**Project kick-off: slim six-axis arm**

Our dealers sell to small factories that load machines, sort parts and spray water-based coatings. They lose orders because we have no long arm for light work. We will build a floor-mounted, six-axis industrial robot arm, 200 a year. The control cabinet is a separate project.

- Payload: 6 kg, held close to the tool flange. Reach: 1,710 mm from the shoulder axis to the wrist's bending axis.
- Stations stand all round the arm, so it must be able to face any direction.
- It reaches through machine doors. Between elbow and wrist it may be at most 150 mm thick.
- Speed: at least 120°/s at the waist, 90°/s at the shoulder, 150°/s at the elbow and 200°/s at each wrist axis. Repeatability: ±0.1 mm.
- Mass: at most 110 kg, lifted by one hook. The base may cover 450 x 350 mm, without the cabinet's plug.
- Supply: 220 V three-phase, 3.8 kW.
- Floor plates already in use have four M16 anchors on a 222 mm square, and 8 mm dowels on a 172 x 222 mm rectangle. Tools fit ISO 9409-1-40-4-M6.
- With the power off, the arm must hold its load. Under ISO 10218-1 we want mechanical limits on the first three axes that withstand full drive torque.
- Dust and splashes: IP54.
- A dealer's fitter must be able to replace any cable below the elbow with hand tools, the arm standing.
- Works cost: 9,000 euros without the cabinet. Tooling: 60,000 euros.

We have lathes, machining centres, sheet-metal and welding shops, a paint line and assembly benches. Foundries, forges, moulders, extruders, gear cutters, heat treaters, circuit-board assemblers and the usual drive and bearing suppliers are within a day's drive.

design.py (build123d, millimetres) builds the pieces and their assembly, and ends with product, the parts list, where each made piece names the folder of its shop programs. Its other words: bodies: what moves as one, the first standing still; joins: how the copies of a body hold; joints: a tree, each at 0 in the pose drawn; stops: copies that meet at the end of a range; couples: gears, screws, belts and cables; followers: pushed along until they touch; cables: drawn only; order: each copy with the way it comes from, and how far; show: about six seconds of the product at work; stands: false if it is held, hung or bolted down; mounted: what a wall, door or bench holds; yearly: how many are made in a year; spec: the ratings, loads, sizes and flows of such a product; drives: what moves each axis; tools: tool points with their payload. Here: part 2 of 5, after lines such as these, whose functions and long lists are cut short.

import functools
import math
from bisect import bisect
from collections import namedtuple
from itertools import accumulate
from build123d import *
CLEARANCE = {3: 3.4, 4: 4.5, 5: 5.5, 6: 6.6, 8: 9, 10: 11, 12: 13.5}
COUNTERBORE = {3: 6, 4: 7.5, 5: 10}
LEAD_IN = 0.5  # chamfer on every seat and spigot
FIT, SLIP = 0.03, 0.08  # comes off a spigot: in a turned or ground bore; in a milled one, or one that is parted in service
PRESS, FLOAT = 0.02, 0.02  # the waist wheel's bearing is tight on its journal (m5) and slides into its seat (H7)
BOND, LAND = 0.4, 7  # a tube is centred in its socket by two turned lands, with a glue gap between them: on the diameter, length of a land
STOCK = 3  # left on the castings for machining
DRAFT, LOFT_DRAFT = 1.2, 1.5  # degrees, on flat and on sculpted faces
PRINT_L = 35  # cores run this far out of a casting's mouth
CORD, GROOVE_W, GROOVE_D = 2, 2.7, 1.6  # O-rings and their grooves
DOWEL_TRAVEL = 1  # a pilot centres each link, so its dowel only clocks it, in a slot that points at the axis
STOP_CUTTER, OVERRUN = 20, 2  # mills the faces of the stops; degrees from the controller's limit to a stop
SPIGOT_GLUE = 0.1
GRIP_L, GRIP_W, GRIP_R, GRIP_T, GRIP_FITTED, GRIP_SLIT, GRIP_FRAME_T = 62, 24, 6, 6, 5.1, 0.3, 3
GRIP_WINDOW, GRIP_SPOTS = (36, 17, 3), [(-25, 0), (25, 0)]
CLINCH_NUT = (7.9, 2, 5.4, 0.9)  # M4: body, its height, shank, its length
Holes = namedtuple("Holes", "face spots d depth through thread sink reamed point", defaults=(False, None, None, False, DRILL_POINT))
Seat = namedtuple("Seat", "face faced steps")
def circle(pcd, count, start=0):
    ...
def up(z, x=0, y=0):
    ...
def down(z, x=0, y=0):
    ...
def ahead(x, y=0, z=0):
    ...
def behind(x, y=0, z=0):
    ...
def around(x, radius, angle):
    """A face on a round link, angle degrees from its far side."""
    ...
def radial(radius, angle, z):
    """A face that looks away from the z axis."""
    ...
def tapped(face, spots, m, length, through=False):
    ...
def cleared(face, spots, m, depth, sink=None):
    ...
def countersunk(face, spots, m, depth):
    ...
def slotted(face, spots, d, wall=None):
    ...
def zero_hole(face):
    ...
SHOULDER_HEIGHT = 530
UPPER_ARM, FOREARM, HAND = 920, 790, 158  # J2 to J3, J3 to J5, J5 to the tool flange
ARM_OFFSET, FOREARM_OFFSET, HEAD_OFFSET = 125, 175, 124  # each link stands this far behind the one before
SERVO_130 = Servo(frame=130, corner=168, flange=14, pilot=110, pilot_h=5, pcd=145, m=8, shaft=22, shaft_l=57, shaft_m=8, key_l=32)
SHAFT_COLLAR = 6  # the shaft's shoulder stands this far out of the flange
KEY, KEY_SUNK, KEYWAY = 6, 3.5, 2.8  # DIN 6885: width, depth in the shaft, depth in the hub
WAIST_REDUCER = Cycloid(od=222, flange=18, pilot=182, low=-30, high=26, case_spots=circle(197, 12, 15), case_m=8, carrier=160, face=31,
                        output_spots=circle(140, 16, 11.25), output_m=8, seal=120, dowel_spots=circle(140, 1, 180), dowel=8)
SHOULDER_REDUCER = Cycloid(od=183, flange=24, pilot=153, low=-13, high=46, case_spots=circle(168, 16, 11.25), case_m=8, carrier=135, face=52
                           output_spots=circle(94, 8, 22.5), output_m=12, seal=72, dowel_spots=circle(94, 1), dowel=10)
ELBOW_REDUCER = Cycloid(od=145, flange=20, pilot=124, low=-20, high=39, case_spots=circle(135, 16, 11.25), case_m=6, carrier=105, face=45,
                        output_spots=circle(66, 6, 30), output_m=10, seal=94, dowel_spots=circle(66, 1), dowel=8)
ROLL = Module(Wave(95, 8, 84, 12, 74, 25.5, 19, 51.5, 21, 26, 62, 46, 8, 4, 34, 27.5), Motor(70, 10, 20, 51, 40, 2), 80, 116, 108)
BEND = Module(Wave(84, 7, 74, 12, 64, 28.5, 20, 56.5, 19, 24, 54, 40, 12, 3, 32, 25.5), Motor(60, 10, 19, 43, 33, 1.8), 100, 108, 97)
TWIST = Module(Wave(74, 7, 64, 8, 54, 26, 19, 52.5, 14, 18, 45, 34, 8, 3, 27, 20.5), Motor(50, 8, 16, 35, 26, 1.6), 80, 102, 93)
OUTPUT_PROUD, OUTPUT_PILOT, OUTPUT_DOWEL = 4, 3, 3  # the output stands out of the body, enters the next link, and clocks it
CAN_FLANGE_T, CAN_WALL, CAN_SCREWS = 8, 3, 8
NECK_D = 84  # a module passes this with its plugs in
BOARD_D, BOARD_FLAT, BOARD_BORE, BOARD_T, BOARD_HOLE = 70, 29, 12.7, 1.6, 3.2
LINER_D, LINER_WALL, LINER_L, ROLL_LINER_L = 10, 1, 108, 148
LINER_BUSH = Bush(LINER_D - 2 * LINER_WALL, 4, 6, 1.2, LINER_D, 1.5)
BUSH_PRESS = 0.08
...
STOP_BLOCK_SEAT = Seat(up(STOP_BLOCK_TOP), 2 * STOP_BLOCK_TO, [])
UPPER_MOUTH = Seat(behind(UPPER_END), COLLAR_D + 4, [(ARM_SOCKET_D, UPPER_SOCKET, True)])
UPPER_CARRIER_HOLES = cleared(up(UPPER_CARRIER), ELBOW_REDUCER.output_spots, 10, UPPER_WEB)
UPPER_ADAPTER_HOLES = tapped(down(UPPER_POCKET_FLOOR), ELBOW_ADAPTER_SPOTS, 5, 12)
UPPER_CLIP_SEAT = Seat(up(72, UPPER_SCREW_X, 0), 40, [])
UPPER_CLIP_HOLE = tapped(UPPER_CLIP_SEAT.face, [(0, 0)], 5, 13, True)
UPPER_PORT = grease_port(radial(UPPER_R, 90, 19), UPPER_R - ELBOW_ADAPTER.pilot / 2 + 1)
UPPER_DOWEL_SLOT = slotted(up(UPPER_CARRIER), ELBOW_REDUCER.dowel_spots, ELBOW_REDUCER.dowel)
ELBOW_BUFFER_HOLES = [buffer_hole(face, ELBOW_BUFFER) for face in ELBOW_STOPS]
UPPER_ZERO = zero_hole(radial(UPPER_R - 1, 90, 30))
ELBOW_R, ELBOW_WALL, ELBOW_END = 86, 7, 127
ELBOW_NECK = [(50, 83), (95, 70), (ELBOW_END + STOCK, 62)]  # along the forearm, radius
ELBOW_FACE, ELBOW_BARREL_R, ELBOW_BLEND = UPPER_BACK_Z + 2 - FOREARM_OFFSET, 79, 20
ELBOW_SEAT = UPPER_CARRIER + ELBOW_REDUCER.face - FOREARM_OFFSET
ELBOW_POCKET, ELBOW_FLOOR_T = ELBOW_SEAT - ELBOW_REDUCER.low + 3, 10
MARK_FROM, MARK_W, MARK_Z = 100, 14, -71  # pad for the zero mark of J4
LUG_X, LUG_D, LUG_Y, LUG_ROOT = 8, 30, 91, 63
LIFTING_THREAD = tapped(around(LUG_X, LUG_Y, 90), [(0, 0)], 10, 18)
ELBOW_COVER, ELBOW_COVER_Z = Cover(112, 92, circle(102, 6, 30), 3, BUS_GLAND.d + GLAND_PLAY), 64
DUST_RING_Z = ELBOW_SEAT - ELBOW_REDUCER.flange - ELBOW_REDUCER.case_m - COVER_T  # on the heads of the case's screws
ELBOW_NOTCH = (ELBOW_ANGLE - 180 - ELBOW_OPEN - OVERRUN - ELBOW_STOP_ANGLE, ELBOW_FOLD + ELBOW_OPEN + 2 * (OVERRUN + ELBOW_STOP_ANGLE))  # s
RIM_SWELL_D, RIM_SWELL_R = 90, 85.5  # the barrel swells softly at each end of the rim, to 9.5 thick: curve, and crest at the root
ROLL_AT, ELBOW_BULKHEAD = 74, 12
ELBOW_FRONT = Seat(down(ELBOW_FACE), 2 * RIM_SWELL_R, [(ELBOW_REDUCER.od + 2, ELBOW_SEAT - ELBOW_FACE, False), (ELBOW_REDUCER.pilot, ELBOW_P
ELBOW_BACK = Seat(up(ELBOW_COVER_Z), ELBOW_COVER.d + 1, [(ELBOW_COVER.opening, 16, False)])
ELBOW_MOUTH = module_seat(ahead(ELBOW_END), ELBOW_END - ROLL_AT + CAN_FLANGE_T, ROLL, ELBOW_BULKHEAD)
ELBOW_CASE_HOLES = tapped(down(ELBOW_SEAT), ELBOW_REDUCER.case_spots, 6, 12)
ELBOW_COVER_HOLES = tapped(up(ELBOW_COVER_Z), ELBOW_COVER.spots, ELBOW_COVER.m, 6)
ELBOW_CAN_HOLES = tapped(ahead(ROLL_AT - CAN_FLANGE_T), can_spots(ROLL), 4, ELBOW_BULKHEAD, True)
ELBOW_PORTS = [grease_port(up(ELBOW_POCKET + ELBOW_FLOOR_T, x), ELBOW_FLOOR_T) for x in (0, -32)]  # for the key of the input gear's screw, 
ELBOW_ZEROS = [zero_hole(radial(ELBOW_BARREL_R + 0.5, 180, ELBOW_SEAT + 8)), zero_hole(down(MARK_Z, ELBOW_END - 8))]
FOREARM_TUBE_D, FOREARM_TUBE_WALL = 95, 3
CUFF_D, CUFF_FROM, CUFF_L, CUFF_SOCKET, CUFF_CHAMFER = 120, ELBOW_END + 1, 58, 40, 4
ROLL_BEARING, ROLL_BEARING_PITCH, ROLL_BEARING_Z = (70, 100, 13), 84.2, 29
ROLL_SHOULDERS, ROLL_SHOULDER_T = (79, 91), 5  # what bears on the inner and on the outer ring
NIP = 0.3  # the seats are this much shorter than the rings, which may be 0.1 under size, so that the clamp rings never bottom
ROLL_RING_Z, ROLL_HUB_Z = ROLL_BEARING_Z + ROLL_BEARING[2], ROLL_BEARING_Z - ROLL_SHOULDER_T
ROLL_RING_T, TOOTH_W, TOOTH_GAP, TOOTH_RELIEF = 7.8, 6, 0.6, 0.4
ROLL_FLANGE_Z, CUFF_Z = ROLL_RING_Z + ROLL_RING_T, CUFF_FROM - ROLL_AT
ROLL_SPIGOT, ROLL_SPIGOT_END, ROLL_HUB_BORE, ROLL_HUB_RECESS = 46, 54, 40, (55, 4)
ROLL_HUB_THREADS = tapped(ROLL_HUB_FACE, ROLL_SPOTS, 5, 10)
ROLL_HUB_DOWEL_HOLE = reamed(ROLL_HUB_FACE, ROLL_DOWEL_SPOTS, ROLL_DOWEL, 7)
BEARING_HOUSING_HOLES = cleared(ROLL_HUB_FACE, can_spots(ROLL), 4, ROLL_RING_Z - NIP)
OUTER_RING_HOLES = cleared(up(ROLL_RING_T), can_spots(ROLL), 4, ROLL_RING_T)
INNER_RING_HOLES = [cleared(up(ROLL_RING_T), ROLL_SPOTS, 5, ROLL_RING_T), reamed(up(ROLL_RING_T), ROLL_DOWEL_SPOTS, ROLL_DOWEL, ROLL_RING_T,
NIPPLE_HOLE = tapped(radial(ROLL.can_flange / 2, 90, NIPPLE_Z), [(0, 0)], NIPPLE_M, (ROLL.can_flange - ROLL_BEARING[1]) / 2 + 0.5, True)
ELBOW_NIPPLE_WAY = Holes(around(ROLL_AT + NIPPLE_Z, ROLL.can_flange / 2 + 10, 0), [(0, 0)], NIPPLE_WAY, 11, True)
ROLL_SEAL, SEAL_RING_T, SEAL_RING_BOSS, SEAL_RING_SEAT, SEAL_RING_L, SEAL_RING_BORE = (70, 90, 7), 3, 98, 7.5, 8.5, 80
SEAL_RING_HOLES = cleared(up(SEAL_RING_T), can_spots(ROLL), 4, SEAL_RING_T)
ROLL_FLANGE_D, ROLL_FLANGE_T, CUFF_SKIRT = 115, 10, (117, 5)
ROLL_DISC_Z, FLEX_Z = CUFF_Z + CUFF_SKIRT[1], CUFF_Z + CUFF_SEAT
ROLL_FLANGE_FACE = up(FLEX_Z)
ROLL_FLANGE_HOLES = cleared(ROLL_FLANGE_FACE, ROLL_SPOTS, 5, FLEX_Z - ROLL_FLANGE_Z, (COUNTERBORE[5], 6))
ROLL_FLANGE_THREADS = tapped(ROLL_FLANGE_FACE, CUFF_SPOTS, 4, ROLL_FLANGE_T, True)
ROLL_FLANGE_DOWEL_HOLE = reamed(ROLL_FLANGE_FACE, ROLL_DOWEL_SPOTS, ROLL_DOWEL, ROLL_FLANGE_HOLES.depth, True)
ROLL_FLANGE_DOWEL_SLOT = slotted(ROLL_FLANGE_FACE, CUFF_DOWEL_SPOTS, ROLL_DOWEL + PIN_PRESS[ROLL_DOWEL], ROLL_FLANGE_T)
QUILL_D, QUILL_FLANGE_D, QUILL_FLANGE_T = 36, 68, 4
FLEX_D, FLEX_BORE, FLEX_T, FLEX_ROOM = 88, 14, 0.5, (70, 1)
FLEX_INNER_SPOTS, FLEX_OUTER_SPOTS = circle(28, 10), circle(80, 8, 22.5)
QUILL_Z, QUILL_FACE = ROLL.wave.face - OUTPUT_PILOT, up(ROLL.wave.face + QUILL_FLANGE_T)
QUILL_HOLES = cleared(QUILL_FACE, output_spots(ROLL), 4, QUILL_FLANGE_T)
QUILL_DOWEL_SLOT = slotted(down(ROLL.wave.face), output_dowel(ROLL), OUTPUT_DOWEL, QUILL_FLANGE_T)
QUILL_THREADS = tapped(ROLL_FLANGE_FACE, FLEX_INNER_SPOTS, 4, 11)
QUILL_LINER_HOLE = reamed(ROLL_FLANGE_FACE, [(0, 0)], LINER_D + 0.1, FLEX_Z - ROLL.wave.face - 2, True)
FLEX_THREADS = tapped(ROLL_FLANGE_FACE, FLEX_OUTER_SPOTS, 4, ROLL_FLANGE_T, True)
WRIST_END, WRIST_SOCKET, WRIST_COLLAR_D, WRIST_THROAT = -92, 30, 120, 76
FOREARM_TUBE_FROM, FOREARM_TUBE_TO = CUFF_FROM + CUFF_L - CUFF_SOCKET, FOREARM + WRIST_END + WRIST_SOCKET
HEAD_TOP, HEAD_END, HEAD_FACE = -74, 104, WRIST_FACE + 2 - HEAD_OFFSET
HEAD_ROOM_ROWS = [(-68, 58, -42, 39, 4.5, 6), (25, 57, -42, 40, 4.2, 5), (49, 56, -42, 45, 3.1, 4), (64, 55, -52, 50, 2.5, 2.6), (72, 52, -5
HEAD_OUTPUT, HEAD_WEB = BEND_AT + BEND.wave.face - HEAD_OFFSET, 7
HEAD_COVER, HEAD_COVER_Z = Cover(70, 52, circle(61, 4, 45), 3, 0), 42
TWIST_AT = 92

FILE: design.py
HEAD_OUTPUT_HOLES = cleared(down(HEAD_OUTPUT), output_spots(BEND), 3, HEAD_WEB)
HEAD_LINER_HOLE = Holes(down(HEAD_OUTPUT + 2), [(0, 0)], LINER_D + 0.1, HEAD_WEB - 2, True, reamed=True)
HEAD_COVER_HOLES = tapped(up(HEAD_COVER_Z), HEAD_COVER.spots, HEAD_COVER.m, 7, True)
HEAD_BULKHEAD = TWIST_AT - CAN_FLANGE_T - HEAD_ROOM_ROWS[-1][0]
HEAD_CAN_HOLES = tapped(ahead(TWIST_AT - CAN_FLANGE_T), can_spots(TWIST), 4, HEAD_BULKHEAD, True)
HEAD_DOWEL_SLOT = slotted(down(HEAD_OUTPUT), output_dowel(BEND), OUTPUT_DOWEL, HEAD_WEB)
HEAD_ZERO = zero_hole(radial(61.5, 90, -46))
HEAD_PAD_L, HEAD_PAD_W, HEAD_PAD_Y = 12, 10, 66  # small pad behind the nose's plate
NOSE_PLATE_D, NOSE_PLATE_T, NOSE_D, NOSE_L, NOSE_BORE, NOSE_SPIGOT, NOSE_SEAL = 126, 6, 70, 36, 56, 3, (50, 62, 7)
NOSE_SPOTS = circle(113, 6)
HEAD_NOSE_HOLES = tapped(ahead(HEAD_END), NOSE_SPOTS, 4, 8)
NOSE_HOLES = countersunk(up(NOSE_PLATE_T), NOSE_SPOTS, 4, NOSE_PLATE_T)
NOSE_ZERO = zero_hole(radial(NOSE_D / 2, 90, 21))

FLANGE_D, FLANGE_T, FLANGE_BORE, FLANGE_BORE_DEPTH = 70, 17, 20, 32
FLANGE_L = HAND - TWIST_AT - TWIST.wave.face  # from the reducer's output face
FLANGE_RIM, FLANGE_RIM_L, FLANGE_RECESS, FLANGE_RECESS_DEPTH, FLANGE_PCD = 50, 8, 25, 6, 40  # ISO 9409-1-40-4-M6
FLANGE_TOOL_HOLES = tapped(up(FLANGE_L), circle(FLANGE_PCD, 4, 45), 6, 10)
FLANGE_DOWEL_HOLE = Holes(up(FLANGE_L), circle(FLANGE_PCD, 1), 6, 8, reamed=True)
FLANGE_GRIP = 21
FLANGE_OUTPUT_HOLES = cleared(up(FLANGE_L), output_spots(TWIST), 3, FLANGE_L, (COUNTERBORE[3], FLANGE_L - FLANGE_GRIP))
FLANGE_OUTPUT_DOWEL_SLOT = slotted(down(0), output_dowel(TWIST), OUTPUT_DOWEL)
FLANGE_ZERO = zero_hole(radial(FLANGE_D / 2, 90, FLANGE_L - (FLANGE_T + FLANGE_RIM_L) / 2))


# ---------------------------------------------------------------- sculpted bodies


def section(x, y0, y1, z0, z1, above, below, mid, slope):
    """The outline across X at x: y0 to y1 wide at height mid, z0 to z1 high. above, below: 2 is an ellipse, 6 nearly square. Both halves lean in by slope, the draft."""
    y, half, edges = (y0 + y1) / 2, (y1 - y0) / 2, []
    for high, power in ((z1 - mid, above), (z0 - mid, below)):
        lean = min(slope * abs(high), 0.6 * half)
        turns = [k * math.pi / 400 for k in range(401)]
        rise = [abs(math.sin(t)) ** (2 / power) if 0 < k < 400 else 0 for k, t in enumerate(turns)]
        fine = [Vector(x, y + (half - lean * r) * math.copysign(abs(math.cos(t)) ** (2 / power), math.cos(t)), mid + high * r) for t, r in zip(turns, rise)]
        legs = [b - a for a, b in zip(fine, fine[1:])]
        run = [0, *accumulate(b.length + 20 * math.radians(a.get_angle(b)) for a, b in zip([legs[0], *legs], legs))]  # points lie closer in the corners
        spots = [(bisect(run, s := run[-1] * k / 12) - 1, s) for k in range(1, 12)]
        points = [fine[0], *(fine[i] + (fine[i + 1] - fine[i]) * ((s - run[i]) / (run[i + 1] - run[i])) for i, s in spots), fine[-1]]
        ways = [Vector(0, -lean, way * high).normalized() * (points[1] - points[0]).length for way in (1, -1)]
        edges.append(Edge.make_spline(points, ways, parameters=list(range(13)), scale=False))
    return Wire(edges)


def rounded(row, depth, how):
    """Rows that close an end over depth: a "dome", or a "barrel" about Z."""
    x, y0, y1, z0, z1, above, below, mid = row
    out = []
    for f in (0.12, 0.2, 0.3, 0.4, 0.5, 0.6, 0.7, 0.8, 0.87, 0.93, 0.97, 0.99, 1):
        fz = f if how == "dome" else 1 - (1 - f) ** 4 * 1.3
        out.append((x + depth * (1 - math.sqrt(1 - f * f)), y0 * f, y1 * f, mid + (z0 - mid) * fz, mid + (z1 - mid) * fz, above, below, mid))
    return out


def even(rows):
    """Rows at even steps, on curves that pass through the given ones and never overshoot them."""
    steps = [math.hypot(b[0] - a[0], max(abs(v - u) for u, v in zip(a[1:5], b[1:5]))) for a, b in zip(rows, rows[1:])]
    rates = [[(v - u) / h for u, v in zip(a, b)] for a, b, h in zip(rows, rows[1:], steps)]
    slopes = [rates[0], *([2 * p * q / (p + q) if p * q > 0 else 0 for p, q in zip(a, b)] for a, b in zip(rates, rates[1:])), rates[-1]]
    out, count = [], min(max(round(sum(steps) / 12), 20), 40)
    for i in range(count):
        s, k = i * sum(steps) / (count - 1), 0
        while k < len(steps) - 1 and s > steps[k]:
            s, k = s - steps[k], k + 1
        t, h = s / steps[k], steps[k]
        out.append([(1 + 2 * t) * (1 - t) ** 2 * a + t * (1 - t) ** 2 * h * p + t * t * (3 - 2 * t) * b + t * t * (t - 1) * h * q
                    for a, b, p, q in zip(rows[k], rows[k + 1], slopes[k], slopes[k + 1])])
    return out


def body(rows, mid=0, start=None, end=None, draft=0):
    """A smooth solid along X through rows (x, half width, z0, z1, fullness above, fullness below), parted at z = mid.
    start, end: (depth, "dome" or "barrel") closes that end inside the first or last x."""
    rows = [(x, -half, half, z0, z1, above, below, mid) for x, half, z0, z1, above, below in rows]
    if start:
        rows = rounded(rows[0], *start) + rows[1:]
    if end:
        rows = rows[:-1] + rounded(rows[-1], -end[0], end[1])[::-1]
    rows = even(rows)
    near = [(rows[max(k - 1, 0)], rows[min(k + 1, len(rows) - 1)]) for k in range(len(rows))]
    steep = [min(math.hypot(1, (b[2] - a[2]) / (b[0] - a[0])), 4) for a, b in near]  # a side that runs in toward an end needs more lean for the same draft
    return Solid.make_loft([section(*row, math.tan(math.radians(draft)) * s) for row, s in zip(rows, steep)])


# ---------------------------------------------------------------- features

FROM_FACE = (Align.CENTER, Align.CENTER, Align.MIN)
CUT = Mode.SUBTRACT


def turn(profile, face=Plane.XY, mode=Mode.ADD):
    """Revolves an outline of (diameter, z) about the face's normal."""
    outline = Face(Wire.make_polygon([face.from_local_coords((d / 2, 0, z)) for d, z in profile]))
    revolve(outline, Axis(face.origin, face.z_dir), mode=mode)


def rod(d, z0, z1, face=Plane.XY, mode=Mode.ADD):
    turn([(0, z0), (d, z0), (d, z1), (0, z1)], face, mode)


def cone(face, d0, d1, height, mode=Mode.ADD):
    turn([(0, 0), (d0, 0), (d1, height), (0, height)], face, mode)


def seat_outline(seat, above=30):
    outline, top = [(0, above if seat.faced else STOCK + 2)], 0
    outline += [(seat.faced, above), (seat.faced, 0)] if seat.faced else [(seat.steps[0][0] + 2 * LEAD_IN * seat.steps[0][2], STOCK + 2)]
    for d, depth, lead_in in seat.steps:
        outline += [(d + 2 * LEAD_IN, top), (d, top - LEAD_IN)] if lead_in else [(d, top)]
        outline.append((d, top := -depth))
    return outline + [(0, top)]


def bore(*seats):
    for seat in seats:
        turn(seat_outline(seat), seat.face, CUT)


def hole_outline(holes, above=2):
    d = holes.thread[0] if holes.thread else holes.d
    outline = [(0, above), (d, above)]
    if holes.sink:
        wide, deep = holes.sink
        outline = [(0, above)] + ([(wide, above), (wide, -deep), (d, -deep)] if deep else [(wide + 2 * above, above), (d, (d - wide) / 2)])
    if holes.thread and holes.thread[2] < holes.depth:
        outline += [(d, -holes.thread[2]), (d := holes.d, -holes.thread[2])]
    point = 0 if holes.through else d / 2 / math.tan(math.radians(holes.point / 2))
    return outline + [(d, -holes.depth), (0, -holes.depth - point)]


def drill(*patterns):
    for holes in patterns:
        section_ = Face(Wire.make_polygon([(d / 2, 0, z) for d, z in hole_outline(holes)]))
        tool = Solid.revolve(section_, 360, Axis.Z)
        add([holes.face.location * Pos(*spot) * tool for spot in holes.spots], mode=CUT)


def slot_outline(slot):
    with BuildSketch(slot.face, mode=Mode.PRIVATE) as outline, Locations(*slot.spots):
        SlotCenterToCenter(DOWEL_TRAVEL, slot.d)
    return outline.sketch


def cut_slot(slot):
    extrude(slot_outline(slot), amount=slot.depth, dir=-slot.face.z_dir, mode=CUT)


def ring_groove(d, z, fit=SLIP):
    """The groove of an O-ring in a spigot of diameter d, as points of its outline with z rising."""
    return [(d - fit, z - GROOVE_W / 2), (d - 2 * GROOVE_D, z - GROOVE_W / 2), (d - 2 * GROOVE_D, z + GROOVE_W / 2), (d - fit, z + GROOVE_W / 2)]


def motor_pocket(radius, width, sill, corner):
    """A round recess about a joint that runs out to a flat sill."""
    with BuildSketch(mode=Mode.PRIVATE) as pocket:
        Circle(radius)
        with Locations((sill / 2, 0)):
            Rectangle(-sill, width)
        make_hull()
        fillet(pocket.vertices().group_by(Axis.X)[0], corner)
    return pocket.sketch


def crown(half_width):
    """What the draft adds at the parting to a flat face of this half width."""
    return half_width * math.tan(math.radians(DRAFT))


# ---------------------------------------------------------------- base


def pedestal_outline(inset, box_inset):
    with BuildSketch(mode=Mode.PRIVATE) as outline:
        back, half = BOX_BACK - box_inset, BOX_W / 2 - box_inset
        Polygon((0, -half), (back - crown(half), -half), (back, 0), (back - crown(half), half), (0, half), align=None)
        fillet([v for v in outline.vertices() if v.X > 1 and abs(v.Y) > 1], 8)
        Circle(PEDESTAL_D / 2 - inset)
        fillet([v for v in outline.vertices() if 1 < v.X < PEDESTAL_D / 2], 25)
    return outline.sketch


def floor_outline(inset=0):
    with BuildSketch(mode=Mode.PRIVATE) as outline:
        RectangleRounded(FLOOR_BACK - inset, FLOOR_W - 2 * inset, PLATE_R, align=(Align.MIN, Align.CENTER))
        Circle(FLOOR_R - inset)
        fillet([v for v in outline.vertices() if 1 < v.X < FLOOR_R], 25)
    return outline.sketch


def tray_rib():
    with BuildPart(mode=Mode.PRIVATE) as rib:
        with BuildSketch(Plane.XZ), Locations((RIB_X, PEDESTAL_TOP + STOCK)):
            Rectangle(RIB_X - PEDESTAL_D / 2 + 3, PEDESTAL_TOP + STOCK - TRAY_FLOOR + 2, align=Align.MAX)
        extrude(amount=RIB_W / 2, both=True, taper=LOFT_DRAFT)
    return rib.part


def toggle_boss():
    """Runs through the pedestal's wall, level with the deck."""
    with BuildPart(mode=Mode.PRIVATE) as boss:
        cone(TOGGLE_SEAT.face.offset(TOGGLE_BOSS_ROOT - TOGGLE_Y), TOGGLE_BOSS_D + 2, TOGGLE_BOSS_D - 1, TOGGLE_Y + STOCK - TOGGLE_BOSS_ROOT)
    return boss.part


@functools.cache
def base_skin():
    half, box = PLATE_W / 2, BOX_W / 2 + 30
    with BuildPart() as skin:
        with BuildSketch(up(-10)) as plate:
            Polygon((PLATE_FRONT, -half), (PLATE_BACK, -half), (PLATE_BACK + 2 * STOCK, 0), (PLATE_BACK, half), (PLATE_FRONT, half), (PLATE_FRONT - crown(half), 0), align=None)
            fillet([v for v in plate.vertices() if abs(v.Y) > 1], PLATE_R)
        extrude(amount=50)
        with BuildSketch(Plane.YZ):  # both faces are drafted from the parting
            Polygon((-half, -2), (0, -2 - crown(half)), (half, -2), (half, PLATE_T), (0, PLATE_T + crown(half)), (-half, PLATE_T), align=None)
        extrude(amount=300, both=True, mode=Mode.INTERSECT)
        extrude(pedestal_outline(0, 0), amount=BOX_TOP + 10, dir=(0, 0, 1))
        fillet([e for e in skin.edges(Select.NEW) if e.center().X < BOX_BACK - 12 and e.center().Z > 1], FOOT_FILLET)
        with BuildSketch(Plane.YZ):
            Polygon((-box, BOX_TOP), (0, BOX_TOP + crown(box)), (box, BOX_TOP), (box, BOX_TOP + 20), (-box, BOX_TOP + 20), align=None)
        extrude(amount=300, both=True, mode=CUT)
        rim = PEDESTAL_TOP - RIM_T
        turn([(0, BOX_TOP - 10), (PEDESTAL_D, BOX_TOP - 10), (PEDESTAL_D, rim - 8), (PEDESTAL_D + 10, rim - 3), (RIM_D - 4, rim), (RIM_D, rim + 2),
              (RIM_D, PEDESTAL_TOP + STOCK), (0, PEDESTAL_TOP + STOCK)])
        with BuildSketch(ahead(BOX_BACK - 4, 0, PANEL_Z)):  # pad for the connector panel
            RectangleRounded(PANEL_W + 4, PANEL_H + 4, PANEL_R + 2)
        extrude(amount=PANEL_X + STOCK - BOX_BACK + 4)
        chamfer(skin.faces(Select.LAST).filter_by(Plane.YZ).sort_by(Axis.X)[-1].edges(), STOCK + PAD_BEVEL)
        add(tray_rib())
        add(toggle_boss())
        with BuildSketch(TOGGLE_SEAT.face.offset(BOX_W / 2 - TOGGLE_Y)), Locations((0, (CHEEK_FROM + CHEEK_TO) / 2)):  # the bar that carries the cheeks
            RectangleRounded(CHEEK_SPAN + 2, CHEEK_TO - CHEEK_FROM + 2, 4)
        extrude(amount=TOGGLE_Y + CHEEK_H - BOX_W / 2, taper=DRAFT)
        with BuildSketch(TOGGLE_SEAT.face.offset(-CHEEK_SUNK)):  # the toggle's way between them
            low, high = CHEEK_FROM - STOCK, CHEEK_TO + STOCK
            Polygon((cheek(low), low), (cheek(high), high), (-cheek(high), high), (-cheek(low), low), align=None)
        extrude(amount=CHEEK_H + CHEEK_SUNK + 1, taper=-DRAFT, mode=CUT)
        cone(BASE_PORT.face.offset(-BASE_PORT_BOSS - 2), 26, 20, BASE_PORT_BOSS + 2)
    return skin.part


@functools.cache
def base_rooms():
    """The motor's room with its window, the gear room, and the open tray on the side box."""
    inside = PEDESTAL_D - 2 * PEDESTAL_WALL
    with BuildPart() as below:
        extrude(Pos(0, 0, -30) * pedestal_outline(PEDESTAL_WALL, BOX_WALL), amount=DECK_TOP - DECK_T + 30, dir=(0, 0, 1))
        fillet(below.edges().group_by(Axis.Z)[-1], 4)
        for length, width, middle in (WAIST_MOTOR_PAD, PAD_TONGUE):
            with BuildSketch(up(DECK - STOCK, middle)):
                RectangleRounded(length - 4, width - 4, 10)
            extrude(amount=DECK_TOP - DECK, mode=CUT)
        with BuildSketch(ahead(BOX_BACK - 20, 0, PANEL_Z)):
            RectangleRounded(WINDOW_W, WINDOW_H, WINDOW_R)
        extrude(amount=50)
        add(toggle_boss(), mode=CUT)
    with BuildPart() as gears:
        neck = WAIST_REDUCER.pilot - 2 * STOCK
        turn([(0, DECK_TOP + STOCK), (DECK_SEAT.faced - 8, DECK_TOP + STOCK), (DECK_SEAT.faced - 2, DECK_TOP), (inside - 6, DECK_TOP), (inside, DECK_TOP + 3),
              (inside, 324), (neck, 336), (neck, PEDESTAL_TOP + STOCK), (RIM_D, PEDESTAL_TOP + STOCK), (RIM_D, PEDESTAL_TOP + PRINT_L), (0, PEDESTAL_TOP + PRINT_L)])
        add(toggle_boss(), mode=CUT)
    with BuildPart() as tray:
        with BuildSketch(up(TRAY_FLOOR)) as floor:
            with Locations((BOX_BACK / 2 - TRAY_WALL / 2, 0)):
                RectangleRounded(BOX_BACK - TRAY_WALL - crown(BOX_W / 2), BOX_W - 2 * TRAY_WALL, 5)
            with Locations((0, 0)):
                Circle(PEDESTAL_D / 2 + 1, mode=CUT)
            fillet([v for v in floor.vertices() if v.X < PEDESTAL_D / 2], 4)
        extrude(amount=BOX_TOP + 30 - TRAY_FLOOR)
        add(tray_rib(), mode=CUT)
    return below.part, gears.part, tray.part


def make_base():
    with BuildPart() as base:
        add(base_skin())
        add(base_rooms(), mode=CUT)
        split(bisect_by=Plane.XY)
        with BuildSketch(ahead(PANEL_X, 0, PANEL_Z)):
            Rectangle(PANEL_W + 20, PANEL_H + 20)
        extrude(amount=10, mode=CUT)
        for length, width, middle in (WAIST_MOTOR_PAD, PAD_TONGUE):
            with BuildSketch(down(DECK, middle)):
                Rectangle(length, width)
            extrude(amount=STOCK + 1, mode=CUT)
        extrude(floor_outline(), amount=FLOOR_SUNK, dir=(0, 0, 1), mode=CUT)
        with BuildSketch(DATUM_WAY):
            SlotCenterToCenter(DATUM_L, DATUM_CUTTER)
        extrude(amount=PLATE_T + STOCK, mode=CUT)
        bore(BASE_TOP, DECK_SEAT, WAIST_MOTOR_SEAT, TOGGLE_SEAT)
        drill(BASE_CASE_HOLES, WAIST_MOTOR_HOLES, ANCHOR_HOLES, ANCHOR_SPOT_FACES, DOWEL_HOLES, FLOOR_HOLES, PANEL_HOLES, BASE_CLIP_HOLE, BASE_EARTH_HOLE,
              BASE_PORT, BASE_DRAIN, TRAY_DRAIN, TOGGLE_PIN_HOLE, BASE_ZERO)
    return base.part


def make_stop_toggle():
    """The pivot is on the origin, and the bar points along y."""
    with BuildPart() as toggle:
        with BuildSketch() as outline:
            Rectangle(TOGGLE_W, TOGGLE_L, align=(Align.CENTER, Align.MIN))
            Circle(TOGGLE_EYE / 2)
            fillet([v for v in outline.vertices() if math.isclose(abs(v.X), TOGGLE_W / 2, abs_tol=0.01)], 5)
            Circle((TOGGLE_PIN_D + TOGGLE_PLAY) / 2, mode=CUT)
        extrude(amount=TOGGLE_T)
    return toggle.part


def buffer_outline(b):
    """z = 0 on the face that it stands on."""
    spigot = b.spigot - SPIGOT_GLUE
    return [(0, -b.spigot_l), (spigot - 2 * LEAD_IN, -b.spigot_l), (spigot, LEAD_IN - b.spigot_l), (spigot, 0), (b.d, 0), (b.d, b.length), (0, b.length)]


def make_shoulder_buffer():
    with BuildPart() as slug:
        turn(buffer_outline(SHOULDER_BUFFER))
    return slug.part


def make_elbow_buffer():
    with BuildPart() as slug:
        turn(buffer_outline(ELBOW_BUFFER))
    return slug.part


FLOOR_COVER_HOLES = countersunk(up(COVER_T), FLOOR_SPOTS, 3, COVER_T)


def make_floor_cover():
    with BuildPart() as cover:
        extrude(floor_outline(FLOOR_PLAY), amount=COVER_T, dir=(0, 0, 1))
        drill(FLOOR_COVER_HOLES)
    return cover.part


def make_floor_gasket():
    with BuildPart() as gasket:
        with BuildSketch():
            add(floor_outline(FLOOR_PLAY))
            add(pedestal_outline(PEDESTAL_WALL, BOX_WALL), mode=CUT)
            with Locations(*FLOOR_SPOTS):
                Circle(CLEARANCE[3] / 2, mode=CUT)
        extrude(amount=GASKET_T)
    return gasket.part


def panel_outline():
    with BuildSketch(mode=Mode.PRIVATE) as outline:
        RectangleRounded(PANEL_W, PANEL_H, PANEL_R)
        with Locations(*PANEL_SPOTS):
            Circle(CLEARANCE[4] / 2, mode=CUT)
    return outline.sketch


def make_connector_panel():
    with BuildPart() as panel:
        with BuildSketch():
            add(panel_outline())
            with Locations(CONNECTOR_AT):
                RectangleRounded(*CONNECTOR_CUT, 2, mode=CUT)
                with Locations(*CONNECTOR_SPOTS):
                    Circle(CLEARANCE[4] / 2, mode=CUT)
            with Locations((0, BRACKET_Z)), Locations(*BRACKET_HOLES):
                Circle(CLEARANCE[4] / 2, mode=CUT)
            with Locations(FUSE_BOARD_AT), Locations(*FUSE_BOARD_SPOTS):
                Circle(POST_D / 2, mode=CUT)
            with Locations(EARTH_STUD_AT):
                Circle(EARTH_STUD[0] / 2, mode=CUT)
        extrude(amount=PANEL_T)
    return panel.part


def make_panel_gasket():
    with BuildPart() as gasket:
        with BuildSketch():
            add(panel_outline())
            RectangleRounded(WINDOW_W, WINDOW_H, WINDOW_R, mode=CUT)
        extrude(amount=GASKET_T)
    return gasket.part


TIE_SLOTS = [(y, CELL_OUT + side * (CELL_D + TIE_T) / 2) for y in (-CELL_Y, CELL_Y) for side in (-1, 1)]
TIE_SLOT = (TIE_W + 2, 2)


def make_battery_bracket():
    """An angle: the leg lies on z = 0 and runs up y, the shelf stands out along z."""
    with BuildPart() as bracket:
        with BuildSketch(Plane.YZ) as side:
            Polygon((0, 0), (BRACKET_LEG, 0), (BRACKET_LEG, BRACKET_T), (BRACKET_T, BRACKET_T), (BRACKET_T, BRACKET_SHELF), (0, BRACKET_SHELF), align=None)
            fillet(side.vertices().sort_by_distance((BRACKET_T, BRACKET_T))[0], BRACKET_T)
            fillet(side.vertices().sort_by_distance((0, 0))[0], 2 * BRACKET_T)
        extrude(amount=BRACKET_W / 2, both=True)
        drill(cleared(up(BRACKET_T), BRACKET_HOLES, 4, BRACKET_T))
        with BuildSketch(Plane.XZ), Locations(*TIE_SLOTS):
            Rectangle(*TIE_SLOT)
        extrude(amount=-BRACKET_T, mode=CUT)
    return bracket.part


def make_fuse_board():
    with BuildPart() as board:
        with BuildSketch():
            Rectangle(*FUSE_BOARD)
            with Locations(*FUSE_BOARD_SPOTS):
                Circle(BOARD_HOLE / 2, mode=CUT)
        extrude(amount=BOARD_T)
    return board.part


def gear_outline(teeth):
    """Involute teeth of 20 degrees, the first on the x axis."""
    pitch, angle = MODULE * teeth / 2, math.radians(20)
    base, tip, root = pitch * math.cos(angle), pitch + MODULE, pitch - 1.25 * MODULE
    involute = lambda a: math.tan(a) - a
    half = lambda r: (math.pi * MODULE / 2 - BACKLASH) / (2 * pitch) + involute(angle) - involute(math.acos(min(base / r, 1)))
    at = lambda r, a: Vector(r * math.cos(a), r * math.sin(a))
    radii, edges = [root + (tip - root) * k / 5 for k in range(6)], []
    for k in range(teeth):
        a, step = 2 * math.pi * k / teeth, 2 * math.pi / teeth
        edges += [Edge.make_spline([at(r, a - half(r)) for r in radii]), Edge.make_three_point_arc(at(tip, a - half(tip)), at(tip, a), at(tip, a + half(tip))),
                  Edge.make_spline([at(r, a + half(r)) for r in radii[::-1]]), Edge.make_three_point_arc(at(root, a + half(root)), at(root, a + step / 2), at(root, a + step - half(root)))]
    return Face(Wire(edges))


def keyway(bore_d, z0, z1):
    with Locations((0, 0, z0)):
        Box(bore_d / 2 + KEYWAY, KEY, z1 - z0, align=(Align.MIN, Align.CENTER, Align.MIN), mode=CUT)


PINION_L = GEAR_TOP - DECK - SHAFT_COLLAR
HUB_BLEND = 1  # eases the corner between hub and rim for the quench


def make_waist_pinion():
    hub = PINION_L - PINION_W
    with BuildPart() as pinion:
        turn([(0, 0), (PINION_HUB - 2 * LEAD_IN, 0), (PINION_HUB, LEAD_IN), (PINION_HUB, hub - HUB_BLEND), (PINION_HUB + 2 * HUB_BLEND, hub), (0, hub)])
        extrude(Pos(0, 0, hub) * gear_outline(PINION_TEETH), amount=PINION_W, dir=(0, 0, 1))
        bore(Seat(down(0), 0, [(SERVO_130.shaft, PINION_L, True)]))
        keyway(SERVO_130.shaft, 0, PINION_L)
    return pinion.part


WHEEL_SHOULDER, WHEEL_JOURNAL, WHEEL_SPIGOT = GEAR_TOP - WHEEL_W - DECK_TOP, 6.5, 3
WHEEL_HOLES = cleared(up(WHEEL_W), WHEEL_SPOTS, 6, WHEEL_W)

def make_waist_wheel():
    journal, foot = WHEEL_BEARING[0] + PRESS, -WHEEL_SHOULDER - WHEEL_JOURNAL
    with BuildPart() as wheel:
        extrude(gear_outline(WHEEL_TEETH), amount=WHEEL_W, dir=(0, 0, 1))
        turn([(0, foot), (journal - 2 * LEAD_IN, foot), (journal, foot + LEAD_IN), (journal, -WHEEL_SHOULDER), (WHEEL_HUB, -WHEEL_SHOULDER),
              (WHEEL_HUB, -HUB_BLEND), (WHEEL_HUB + 2 * HUB_BLEND, 0), (0, 0)])
        top = WHEEL_W + WHEEL_SPIGOT
        turn([(0, WHEEL_W), (WAIST_BORE - FIT, WHEEL_W), (WAIST_BORE - FIT, top - LEAD_IN), (WAIST_BORE - FIT - 2 * LEAD_IN, top), (0, top)])
        Hole(WHEEL_BORE / 2)
        drill(WHEEL_HOLES)
    return wheel.part


CABLE_TUBE_HOLES = cleared(up(0), CABLE_TUBE_SPOTS, 4, CABLE_TUBE_FLANGE_T)


def make_cable_tube():
    flange, foot = CABLE_TUBE_FLANGE - SLIP, -CABLE_TUBE_L
    with BuildPart() as tube:
        turn([(CABLE_TUBE_BORE, foot), (CABLE_TUBE_D - SEAL_LEAD_IN[0], foot), (CABLE_TUBE_D, foot + SEAL_LEAD_IN[1]), (CABLE_TUBE_D, -CABLE_TUBE_FLANGE_T), (flange, -CABLE_TUBE_FLANGE_T),
              *ring_groove(CABLE_TUBE_FLANGE, -CABLE_TUBE_FLANGE_T / 2), (flange, -LEAD_IN), (flange - 2 * LEAD_IN, 0), (CABLE_TUBE_BORE + 2, 0), (CABLE_TUBE_BORE, -1)])
        drill(CABLE_TUBE_HOLES)
    return tube.part


def bush_outline(b):
    """z = 0 on the tube's end, and the head above it."""
    d = b.d + BUSH_PRESS
    return [(b.bore, -b.length), (d - 0.6, -b.length), (d, 0.6 - b.length), (d, 0), (b.head, 0), (b.head, b.head_t), (b.bore + 2 * b.flare, b.head_t),
            (b.bore + 0.6 * b.flare, b.head_t - 0.5 * b.flare), (b.bore, b.head_t - 1.5 * b.flare)]


def make_tube_bush():
    with BuildPart() as bush:
        turn(bush_outline(TUBE_BUSH))
    return bush.part


def make_liner_bush():
    with BuildPart() as bush:
        turn(bush_outline(LINER_BUSH))
    return bush.part


def grip_outline():
    with BuildSketch(mode=Mode.PRIVATE) as outline:
        RectangleRounded(GRIP_L, GRIP_W, GRIP_R)
        with Locations(*GRIP_SPOTS):
            Circle(CLEARANCE[4] / 2, mode=CUT)
    return outline.sketch


def cable_grip(places):
    with BuildPart() as grip:
        with BuildSketch():
            add(grip_outline())
            for name, (x, y) in places.items():
                with Locations((x, y)):
                    Circle(LOOM[name].d / 2, mode=CUT)
                    Rectangle(GRIP_SLIT, GRIP_W, align=(Align.CENTER, Align.MIN if y > 0 else Align.MAX), mode=CUT)
        extrude(amount=GRIP_T)
    return grip.part


def make_waist_grip():
    return cable_grip({name: (lead.gripped[0], -lead.gripped[1]) for name, lead in LOOM.items()})


def make_arm_grip():
    return cable_grip(ELBOW_LEADS)


def make_grip_frame():
    with BuildPart() as frame:
        with BuildSketch():
            add(grip_outline())
            RectangleRounded(*GRIP_WINDOW, mode=CUT)
        extrude(amount=GRIP_FRAME_T)
    return frame.part


def make_arm_bulkhead():
    with BuildPart() as bulkhead:
        with BuildSketch():
            Circle(BULKHEAD_D / 2)
            with Locations((0, ARM_GRIP_Z)):
                RectangleRounded(*GRIP_WINDOW, mode=CUT)
                with Locations(*GRIP_SPOTS):
                    Circle(CLINCH_NUT[2] / 2, mode=CUT)
        extrude(amount=COVER_T)
    return bulkhead.part


# ---------------------------------------------------------------- turret


@functools.cache
def turret_skin():
    with BuildPart() as skin:
        add(body(TURRET_ROWS, TURRET_PARTING, end=(DISC_R, "barrel"), draft=LOFT_DRAFT))
        extrude(down(POCKET_FLOOR) * motor_pocket(POCKET_R, POCKET_W, POCKET_SILL, POCKET_CORNER), amount=120, dir=(0, 0, -1), taper=-1.5, mode=CUT)
        extrude(up(DISC_BACK) * motor_pocket(BACK_POCKET_R, 2 * BACK_POCKET_R - 8, BACK_SILL, 12), amount=120, dir=(0, 0, 1), taper=-1.5, mode=CUT)
        for face in SHOULDER_STOPS:  # ribs of J2's buffers
            with BuildSketch(along_stop(face, DISC_BACK - STOCK, (STOCK + 1 - STOP_RIB_L) / 2)):
                RectangleRounded(STOP_RIB_W, STOP_RIB_L + STOCK + 1, 3)
            extrude(amount=STOP_RIB_TOP - DISC_BACK + STOCK, taper=LOFT_DRAFT)
        with BuildSketch(WAIST_GRIP_FACE.offset(DISC_BACK - STOCK - BACK_LEDGE[2])):  # pad of the grip
            RectangleRounded(GRIP_PAD_L, GRIP_W + 1, GRIP_R)
        extrude(amount=BACK_LEDGE[2] + 2 * STOCK - DISC_BACK, taper=LOFT_DRAFT)
        with BuildSketch(down(10 - TURRET_D / 2, WAIST_LUG_Z - SHOULDER_HEIGHT)) as lug:  # of J1's stop; its flanks lie flat on the leaning toggle
            Trapezoid(WAIST_LUG_W + WAIST_LUG_H * math.tan(math.radians(TOGGLE_SWING)), WAIST_LUG_H, 90 - TOGGLE_SWING, rotation=90)
            fillet(lug.vertices(), 2)
        extrude(amount=WAIST_LUG_R + 10 - TURRET_D / 2, taper=LOFT_DRAFT)
        lowest = Pos(0, 0, ARM_OFFSET) * Rot(0, 0, -SHOULDER_FORWARD - OVERRUN - SHOULDER_CRUSH)
        rod(COLLAR_D + 6, LOWER_END - 70, LOWER_END + 50, Plane(lowest * ahead(0).location), CUT)  # clears the arm's collar while a buffer gives
        cone(down(POCKET_FLOOR + 1), TURRET_FRONT.faced - 2, TURRET_FRONT.faced - 4, STOCK)
        cone(down(DISC_BACK + 1), SHOULDER_REDUCER.od - 4, SHOULDER_REDUCER.od - 6, DISC_BACK + 1 - SHOULDER_SEAT - STOCK, CUT)
        cone(down(SHOULDER_SEAT + STOCK), SHOULDER_REDUCER.pilot - 6, SHOULDER_REDUCER.pilot - 8, SHOULDER_SEAT + STOCK - TURRET_PARTING, CUT)
        cone(down(TURRET_PARTING), SHOULDER_ADAPTER_PILOT - 9, SHOULDER_ADAPTER_PILOT - 6, 25, CUT)
    return skin.part


@functools.cache
def turret_rooms():
    """The cables' tunnel, and the air room on each side of it; all three open into the foot."""
    width, height, _ = GRIP_WINDOW
    floor, roof, mouth, way = TUNNEL_X - height / 2, TUNNEL_X + height / 2, BACK_LEDGE[2] + STOCK, TUNNEL_WAY / 2
    with BuildPart() as tunnel:
        with BuildSketch(Plane.XZ):
            Polygon((floor - TUNNEL_RAMP, -way), (roof, -way), (roof, mouth + 20), (floor - 2, mouth + 20), (floor - 2, mouth), (floor, mouth), (floor, mouth - 5), (floor - TUNNEL_RAMP, way), align=None)
        extrude(amount=width / 2, both=True)
        rod(TUNNEL_WAY - 2 * STOCK, CARRIER_FACE - 2 * STOCK, floor, ahead(0))
    with BuildPart() as air:
        with BuildSketch(up(AIR_ROOM_Z[0])) as outline:
            Polygon(*AIR_ROOM[::-1], align=None)
            Circle(AIR_ROOM_R, mode=CUT)
            fillet([v for v in outline.vertices() if v.Y > AIR_ROOM[0][1] + 1], 5)
        extrude(amount=AIR_ROOM_Z[1] - AIR_ROOM_Z[0])
        with BuildSketch(ahead(CARRIER_FACE - 2 * STOCK, AIR_ROOM[0][1] + AIR_NECK[0] / 2, AIR_ROOM_Z[1] - AIR_NECK[1] / 2 - 2)):
            RectangleRounded(*AIR_NECK, 4)
        extrude(amount=AIR_ROOM[0][0] - CARRIER_FACE + 3 * STOCK)
    return tunnel.part, air.part, air.part.mirror(Plane.XZ)


def make_turret():
    with BuildPart() as turret:
        add(turret_skin())
        add(turret_rooms(), mode=CUT)
        for (height, half, inner), face in ((FRONT_LEDGE, down), (BACK_LEDGE, up)):  # flats under the carrier screws
            with BuildSketch(face(inner, height + LEDGE_CUTTER / 2)):
                SlotCenterToCenter(2 * half, LEDGE_CUTTER, rotation=90)
            extrude(amount=110, mode=CUT)
        with BuildSketch(WAIST_GRIP_WAY):
            SlotCenterToCenter(GRIP_PAD_L, LEDGE_CUTTER)
        extrude(amount=STOCK + 1, mode=CUT)
        with BuildSketch(*SHOULDER_STOP_WAYS):
            SlotCenterToCenter(STOP_RIB_W, STOP_CUTTER)
        extrude(amount=STOP_RIB_TOP, mode=CUT)
        bore(TURRET_UNDERSIDE, TURRET_FRONT, TURRET_BACK, MOTOR_CLIP_SEAT)
        drill(TURRET_FRONT_HOLES, TURRET_BACK_HOLES, TURRET_TUBE_HOLES, TURRET_CLIP_HOLE, TURRET_CASE_HOLES, TURRET_ADAPTER_HOLES, TURRET_PORT,
              WAIST_OUTLET, WAIST_GRIP_HOLES, MOTOR_CLIP_HOLE, *SHOULDER_BUFFER_HOLES, *TURRET_ZEROS)
        cut_slot(TURRET_DOWEL_SLOT)
    return turret.part


def adapter_motor_holes(adapter):
    return tapped(down(0), circle(adapter.servo.pcd, 4, 45), adapter.servo.m, adapter.t, True)


def adapter_ring(a):
    end, pilot, seat = a.t + a.pilot_h, a.pilot - SLIP, a.servo.pilot
    with BuildPart() as ring:
        turn([(ring_recess(a.servo), 0), (a.d - 2, 0), (a.d, 1), (a.d, a.t), (pilot, a.t), *ring_groove(a.pilot, a.t + a.pilot_h / 2), (pilot, end - LEAD_IN), (pilot - 2 * LEAD_IN, end),
              (a.bore, end), (a.bore, a.servo.pilot_h + 1), (seat, a.servo.pilot_h + 1), (seat, GROOVE_D + LEAD_IN), (seat + 2 * LEAD_IN, GROOVE_D), (ring_recess(a.servo), GROOVE_D)])
        drill(adapter_motor_holes(a), a.fixing)
    return ring.part


def make_shoulder_adapter():
    return adapter_ring(SHOULDER_ADAPTER)


def make_elbow_adapter():
    return adapter_ring(ELBOW_ADAPTER)


# ---------------------------------------------------------------- upper arm


@functools.cache
def lower_hub_skin():
    with BuildPart() as skin:
        add(body(LOWER_ROWS, start=(LOWER_R, "dome")))
        cone(down(-12), 2 * LOWER_BARREL_R + 2, 2 * LOWER_BARREL_R - 2, -12 - LOWER_FACE + STOCK)
        with BuildSketch(down(-40)), PolarLocations(SHOULDER_LUG_R - 18, 1, -SHOULDER_LUG_ANGLE):  # lug of the stop
            RectangleRounded(36, SHOULDER_LUG_W + 2, 2.5)
        extrude(amount=ARM_OFFSET - SHOULDER_LUG_Z - 40, taper=DRAFT)
        cone(up(LOWER_FACE - 20), SHOULDER_REDUCER.pilot - 1, SHOULDER_REDUCER.pilot - 2, 20 - STOCK, CUT)
        cone(up(LOWER_FACE - STOCK), SHOULDER_REDUCER.pilot - 2, SHOULDER_REDUCER.pilot - 4, LOWER_CARRIER - 4 - LOWER_FACE, CUT)
    return skin.part


@functools.cache
def lower_hub_room():
    with BuildPart() as room:
        inside, outside, floor = LOWER_MOAT
        turn([(0, -49), (inside - 4, -49), (inside + 4, floor), (outside - 6, floor), (outside, floor + 3), (outside, -5), (0, -5)])
        split(bisect_by=behind(LOWER_ROOM_ROWS[-1][0] - 14))
        add(body(LOWER_ROOM_ROWS, start=(-LOWER_ROOM_ROWS[0][0], "dome")))
        rod(LOWER_THROAT, 60, LOWER_END, ahead(0))
        rod(ARM_TUBE_D - 2 * ARM_TUBE_WALL, ARM_TUBE_FROM + STOCK, LOWER_END + PRINT_L, ahead(0))
        cone(up(20), LOWER_COVER.opening - 6, LOWER_COVER.opening - 10, 75)
    return room.part


def make_lower_hub():
    with BuildPart() as hub:
        add(lower_hub_skin())
        add(lower_hub_room(), mode=CUT)
        bore(LOWER_FRONT, LOWER_BACK, LOWER_MOUTH)
        drill(LOWER_CARRIER_HOLES, LOWER_SPOT_FACES, LOWER_COVER_HOLES, LOWER_PORT, *LOWER_SOCKET_HOLES, LOWER_ZERO)
        cut_slot(LOWER_DOWEL_SLOT)
    return hub.part


def tube_end(d, socket):
    """Lead-in, land, glue gap and land, as (diameter, distance from the end)."""
    land, gap = d - SKIM - SLIP, d - SKIM - BOND
    return [(land - 2 * LEAD_IN, 0), (land, 2 * LEAD_IN), (land, LAND), (gap, LAND + 1), (gap, socket - LAND - 1), (land, socket - LAND), (land, socket), (d, socket + 1)]


def tube_outline(d, wall, start, end, sockets):
    return [(d - 2 * wall, start), *[(a, start + b) for a, b in tube_end(d, sockets[0])], *[(a, end - b) for a, b in tube_end(d, sockets[1])[::-1]], (d - 2 * wall, end)]


ARM_TUBE = (ARM_TUBE_D, ARM_TUBE_WALL, ARM_TUBE_FROM, ARM_TUBE_TO, (LOWER_SOCKET, UPPER_SOCKET))
FOREARM_TUBE = (FOREARM_TUBE_D, FOREARM_TUBE_WALL, FOREARM_TUBE_FROM, FOREARM_TUBE_TO, (CUFF_SOCKET, WRIST_SOCKET))


def make_upper_arm_tube():
    with BuildPart() as tube:
        turn(tube_outline(*ARM_TUBE), ahead(0))
        drill(*ARM_TUBE_HOLES, ARM_GLAND_HOLE)
    return tube.part


@functools.cache
def upper_hub_skin():
    with BuildPart() as skin:
        add(body(UPPER_ROWS, UPPER_PARTING, end=(UPPER_R, "barrel"), draft=LOFT_DRAFT))
        extrude(down(UPPER_POCKET_FLOOR) * motor_pocket(UPPER_POCKET_R, UPPER_POCKET_W, UPPER_POCKET_SILL, UPPER_POCKET_CORNER), amount=80, dir=(0, 0, -1), taper=-1.5, mode=CUT)
        cone(down(UPPER_POCKET_FLOOR + 1), UPPER_FRONT.faced - 2, UPPER_FRONT.faced - 4, STOCK)
        with BuildSketch(up(UPPER_BACK_Z - STOCK, -(STOP_BLOCK_FROM + STOP_BLOCK_TO) / 2)):  # block of J3's buffers
            RectangleRounded(STOP_BLOCK_TO - STOP_BLOCK_FROM + 4 * STOCK, STOP_BLOCK_W, 3)
        extrude(amount=STOP_BLOCK_TOP - UPPER_BACK_Z + 2 * STOCK, taper=LOFT_DRAFT)
    return skin.part


@functools.cache
def upper_hub_room():
    with BuildPart() as room:
        rod(UPPER_WINDOW_D, UPPER_WINDOW_X, UPPER_ROOM_END, ahead(0))
        split(bisect_by=up(UPPER_ROOM_FLOOR))
        rod(2 * UPPER_ROOM_R, 0, UPPER_BACK_Z, mode=CUT)
        rod(UPPER_WINDOW_D, UPPER_END, UPPER_WINDOW_X, ahead(0))
        split(bisect_by=down(UPPER_WINDOW_ROOF))
        rod(ARM_TUBE_D - 2 * STOCK, UPPER_END - PRINT_L, UPPER_END + UPPER_SOCKET - STOCK, ahead(0))
    return room.part


def make_upper_hub():
    with BuildPart() as hub:
        add(upper_hub_skin())
        add(upper_hub_room(), mode=CUT)
        bore(UPPER_FRONT, UPPER_BACK, STOP_BLOCK_SEAT, UPPER_MOUTH, UPPER_CLIP_SEAT)
        with BuildSketch(UPPER_BACK.face):  # way of the elbow's rim
            SlotArc(CenterArc((0, 0), *RIM_WAY, mode=Mode.PRIVATE), STOP_CUTTER)
        extrude(amount=STOP_BLOCK_TOP, mode=CUT)
        with BuildSketch(*ELBOW_STOP_WAYS):
            SlotCenterToCenter(ELBOW_STOP_FACE, STOP_CUTTER)
        extrude(amount=STOP_BLOCK_TOP, mode=CUT)
        drill(UPPER_CARRIER_HOLES, UPPER_ADAPTER_HOLES, UPPER_CLIP_HOLE, UPPER_PORT, *UPPER_SOCKET_HOLES, *ELBOW_BUFFER_HOLES, UPPER_ZERO)
        cut_slot(UPPER_DOWEL_SLOT)
    return hub.part


# ---------------------------------------------------------------- elbow and forearm


def bottle(radius, neck):
    """Half the outline of a ball that draws in to a neck along x."""
    with BuildSketch(mode=Mode.PRIVATE) as half:
        with BuildLine():
            CenterArc((0, 0), radius, 90, 90)
            Spline((0, radius), *neck, tangents=((1, 0), (1, -0.12)))
            Polyline(neck[-1], (neck[-1][0], 0), (-radius, 0))
        make_face()
    return half.sketch


@functools.cache
def elbow_skin():
    with BuildPart() as skin:
        revolve(bottle(ELBOW_R, ELBOW_NECK), Axis.X)
        cone(down(0), 2 * ELBOW_BARREL_R + 4, 2 * ELBOW_BARREL_R - 1, STOCK - ELBOW_FACE)
        fillet(skin.edges(Select.NEW), ELBOW_BLEND)
        with BuildSketch(down(-50, (MARK_FROM + ELBOW_END) / 2)):
            RectangleRounded(ELBOW_END - MARK_FROM, MARK_W + 1, 3)
        extrude(amount=-50 - MARK_Z, taper=2)
        cone(Plane((LUG_X, ELBOW_R - 8, 0), z_dir=(0, 1, 0)), LUG_D + 26, LUG_D, LUG_Y - ELBOW_R + 8)
        for angle in (ELBOW_NOTCH[0], sum(ELBOW_NOTCH)):
            cone(down(0, *circle(2 * RIM_SWELL_R - RIM_SWELL_D, 1, angle)[0]), RIM_SWELL_D, RIM_SWELL_D - 5, STOCK - ELBOW_FACE)
        cone(up(ELBOW_FACE - STOCK), ELBOW_REDUCER.od - 2, ELBOW_REDUCER.od - 5, ELBOW_SEAT - ELBOW_FACE, CUT)
        cone(up(ELBOW_SEAT - STOCK), ELBOW_REDUCER.pilot - 5, ELBOW_REDUCER.pilot - 7, ELBOW_POCKET - ELBOW_SEAT, CUT)
    return skin.part


@functools.cache
def elbow_room():
    seat, throat = ROLL_AT - CAN_FLANGE_T, NECK_D - 2 * STOCK
    with BuildPart() as room:
        revolve(bottle(ELBOW_R - ELBOW_WALL, [(x, r - ELBOW_WALL) for x, r in ELBOW_NECK]), Axis.X)
        split(bisect_by=behind(seat - ELBOW_BULKHEAD))
        split(bisect_by=up(ELBOW_POCKET + ELBOW_FLOOR_T))
        split(bisect_by=down(ELBOW_COVER_Z - 12))
        cone(around(LUG_X, LUG_ROOT, 90), LUG_D - 6, LUG_D + 10, LUG_Y - LUG_ROOT, CUT)
        rod(throat, 40, ELBOW_END + PRINT_L, ahead(0))
        turn([(0, seat + 9), (138, seat + 9), (125, seat + 31), (0, seat + 31)], ahead(0))  # hollows the neck round the bearing's housing
        cone(up(40), ELBOW_COVER.opening - 5, ELBOW_COVER.opening - 9, 65)
    return room.part


def make_elbow_housing():
    with BuildPart() as housing:
        add(elbow_skin())
        add(elbow_room(), mode=CUT)
        bore(ELBOW_FRONT, ELBOW_BACK, ELBOW_MOUTH)
        with BuildSketch(Plane.XZ.rotated((0, 0, ELBOW_NOTCH[0]))), Locations((ELBOW_STOP_R, DUST_RING_Z)):  # the rim is cut away over J3's buffers
            Rectangle(STOP_CUTTER, DUST_RING_Z - ELBOW_FACE, align=(Align.CENTER, Align.MAX))
        revolve(axis=Axis.Z, revolution_arc=ELBOW_NOTCH[1], mode=CUT)
        drill(ELBOW_CASE_HOLES, ELBOW_COVER_HOLES, ELBOW_CAN_HOLES, *ELBOW_PORTS, ELBOW_NIPPLE_WAY, LIFTING_THREAD, *ELBOW_ZEROS)
    return housing.part

def make_bearing_housing():
    """Centred on the flange of J4's reducer."""
    d, end = ROLL.can_flange - SLIP, ROLL_RING_Z - NIP
    with BuildPart() as housing:
        turn([(ROLL_SHOULDERS[1], 0), (d - 2 * LEAD_IN, 0), (d, LEAD_IN), (d, end), (ROLL_SHOULDERS[1], end)])
        bore(Seat(down(0), 0, [(ROLL.wave.od + FIT, ROLL_HUB_Z, True)]), Seat(up(end), 0, [(ROLL_BEARING[1] + FLOAT, end - ROLL_BEARING_Z, True)]))
        drill(BEARING_HOUSING_HOLES, NIPPLE_HOLE)
    return housing.part


def make_roll_hub():
    journal, spigot, face = ROLL_BEARING[0] + PRESS, ROLL_SPIGOT - FIT, ROLL_RING_Z - NIP
    with BuildPart() as hub:
        turn([(0, ROLL_HUB_Z), (ROLL_SHOULDERS[0], ROLL_HUB_Z), (ROLL_SHOULDERS[0], ROLL_BEARING_Z), (journal, ROLL_BEARING_Z), (journal, face - LEAD_IN), (journal - 2 * LEAD_IN, face),
              (spigot, face), (spigot, ROLL_SPIGOT_END - LEAD_IN), (spigot - 2 * LEAD_IN, ROLL_SPIGOT_END), (0, ROLL_SPIGOT_END)])
        bore(Seat(down(ROLL_HUB_Z), 0, [(*ROLL_HUB_RECESS, False), (ROLL_HUB_BORE, ROLL_SPIGOT_END - ROLL_HUB_Z, True)]))
        drill(ROLL_HUB_THREADS, ROLL_HUB_DOWEL_HOLE)
    return hub.part


def make_roll_quill():
    shoulder = QUILL_FACE.origin.Z
    with BuildPart() as quill:
        turn([(0, QUILL_Z), (QUILL_FLANGE_D, QUILL_Z), (QUILL_FLANGE_D, shoulder), (QUILL_D, shoulder), (QUILL_D, FLEX_Z), (0, FLEX_Z)])
        bore(Seat(down(QUILL_Z), 0, [(ROLL.wave.output, OUTPUT_PILOT, True), (ROLL.wave.shaft + 4, OUTPUT_PILOT + 2, False)]))
        drill(QUILL_HOLES, QUILL_THREADS, QUILL_LINER_HOLE)
        cut_slot(QUILL_DOWEL_SLOT)
    return quill.part


def make_flex_plate():
    with BuildPart() as plate:
        with BuildSketch():
            Circle(FLEX_D / 2)
            Circle(FLEX_BORE / 2, mode=CUT)
            with Locations(*FLEX_INNER_SPOTS, *FLEX_OUTER_SPOTS):
                Circle(CLEARANCE[4] / 2, mode=CUT)
        extrude(amount=FLEX_T)
    return plate.part


def make_seal_ring():
    """z = 0 on the outer clamp ring."""
    d = ROLL.can_flange - SLIP
    with BuildPart() as ring:
        turn([(0, 0), (d - 2 * LEAD_IN, 0), (d, LEAD_IN), (d, SEAL_RING_T), (SEAL_RING_BOSS, SEAL_RING_T), (SEAL_RING_BOSS, SEAL_RING_L), (0, SEAL_RING_L)])
        bore(Seat(down(0), 0, [(ROLL_SEAL[1], SEAL_RING_SEAT, True), (SEAL_RING_BORE, SEAL_RING_L, False)]))
        drill(SEAL_RING_HOLES)
    return ring.part


def tooth_relief(root, tip):
    """From and to which radius a tooth is ground clear of the bearing's other ring."""
    return sorted((root + (tip - root) / 4, tip + (tip - root) / 4))


def clamp_ring(outside, inside, root, tip, *holes):
    """Its tooth runs along x from root to tip; z = 0 on the bearing."""
    near, far = tooth_relief(root, tip)
    with BuildPart() as ring:
        with BuildSketch() as outline:
            Circle(outside / 2)
            Circle(inside / 2, mode=CUT)
            with Locations((root, 0)):
                Rectangle(2 * abs(tip - root), TOOTH_W)
            fillet([v for v in outline.vertices() if math.isclose(abs(v.Y), TOOTH_W / 2, abs_tol=0.01)], 0.5)
        extrude(amount=ROLL_RING_T)
        with Locations(((near + far) / 2, 0)):
            Box(far - near, TOOTH_W + 2, TOOTH_RELIEF, align=FROM_FACE, mode=CUT)
        drill(*holes)
    return ring.part


OUTER_TOOTH = (ROLL_SHOULDERS[1] / 2, ROLL_SHOULDERS[0] / 2 + TOOTH_GAP)
INNER_TOOTH = (-ROLL_SHOULDERS[0] / 2, TOOTH_GAP - ROLL_SHOULDERS[1] / 2)


def make_outer_clamp_ring():
    return clamp_ring(ROLL.can_flange - 0.6, ROLL_SHOULDERS[1], *OUTER_TOOTH, OUTER_RING_HOLES)


def make_inner_clamp_ring():
    return clamp_ring(ROLL_SHOULDERS[0], ROLL_SPIGOT + 0.3, *INNER_TOOTH, *INNER_RING_HOLES)


def make_roll_flange():
    d, land = ROLL_FLANGE_D - SLIP, ROLL_SEAL[0]
    with BuildPart() as flange:
        turn([(0, ROLL_FLANGE_Z), (land - 2 * LEAD_IN, ROLL_FLANGE_Z), (land, ROLL_FLANGE_Z + 3 * LEAD_IN), (land, ROLL_DISC_Z), (d, ROLL_DISC_Z), (d, FLEX_Z - LEAD_IN), (d - 2 * LEAD_IN, FLEX_Z), (0, FLEX_Z)])
        bore(Seat(down(ROLL_FLANGE_Z), 0, [(ROLL_SPIGOT, ROLL_SPIGOT_END + 1 - ROLL_FLANGE_Z, True), (ROLL_HUB_BORE, FLEX_Z - ROLL_FLANGE_Z, False)]), Seat(ROLL_FLANGE_FACE, 0, [(*FLEX_ROOM, False)]))
        drill(ROLL_FLANGE_HOLES, ROLL_FLANGE_THREADS, FLEX_THREADS, ROLL_FLANGE_DOWEL_HOLE)
        cut_slot(ROLL_FLANGE_DOWEL_SLOT)
    return flange.part
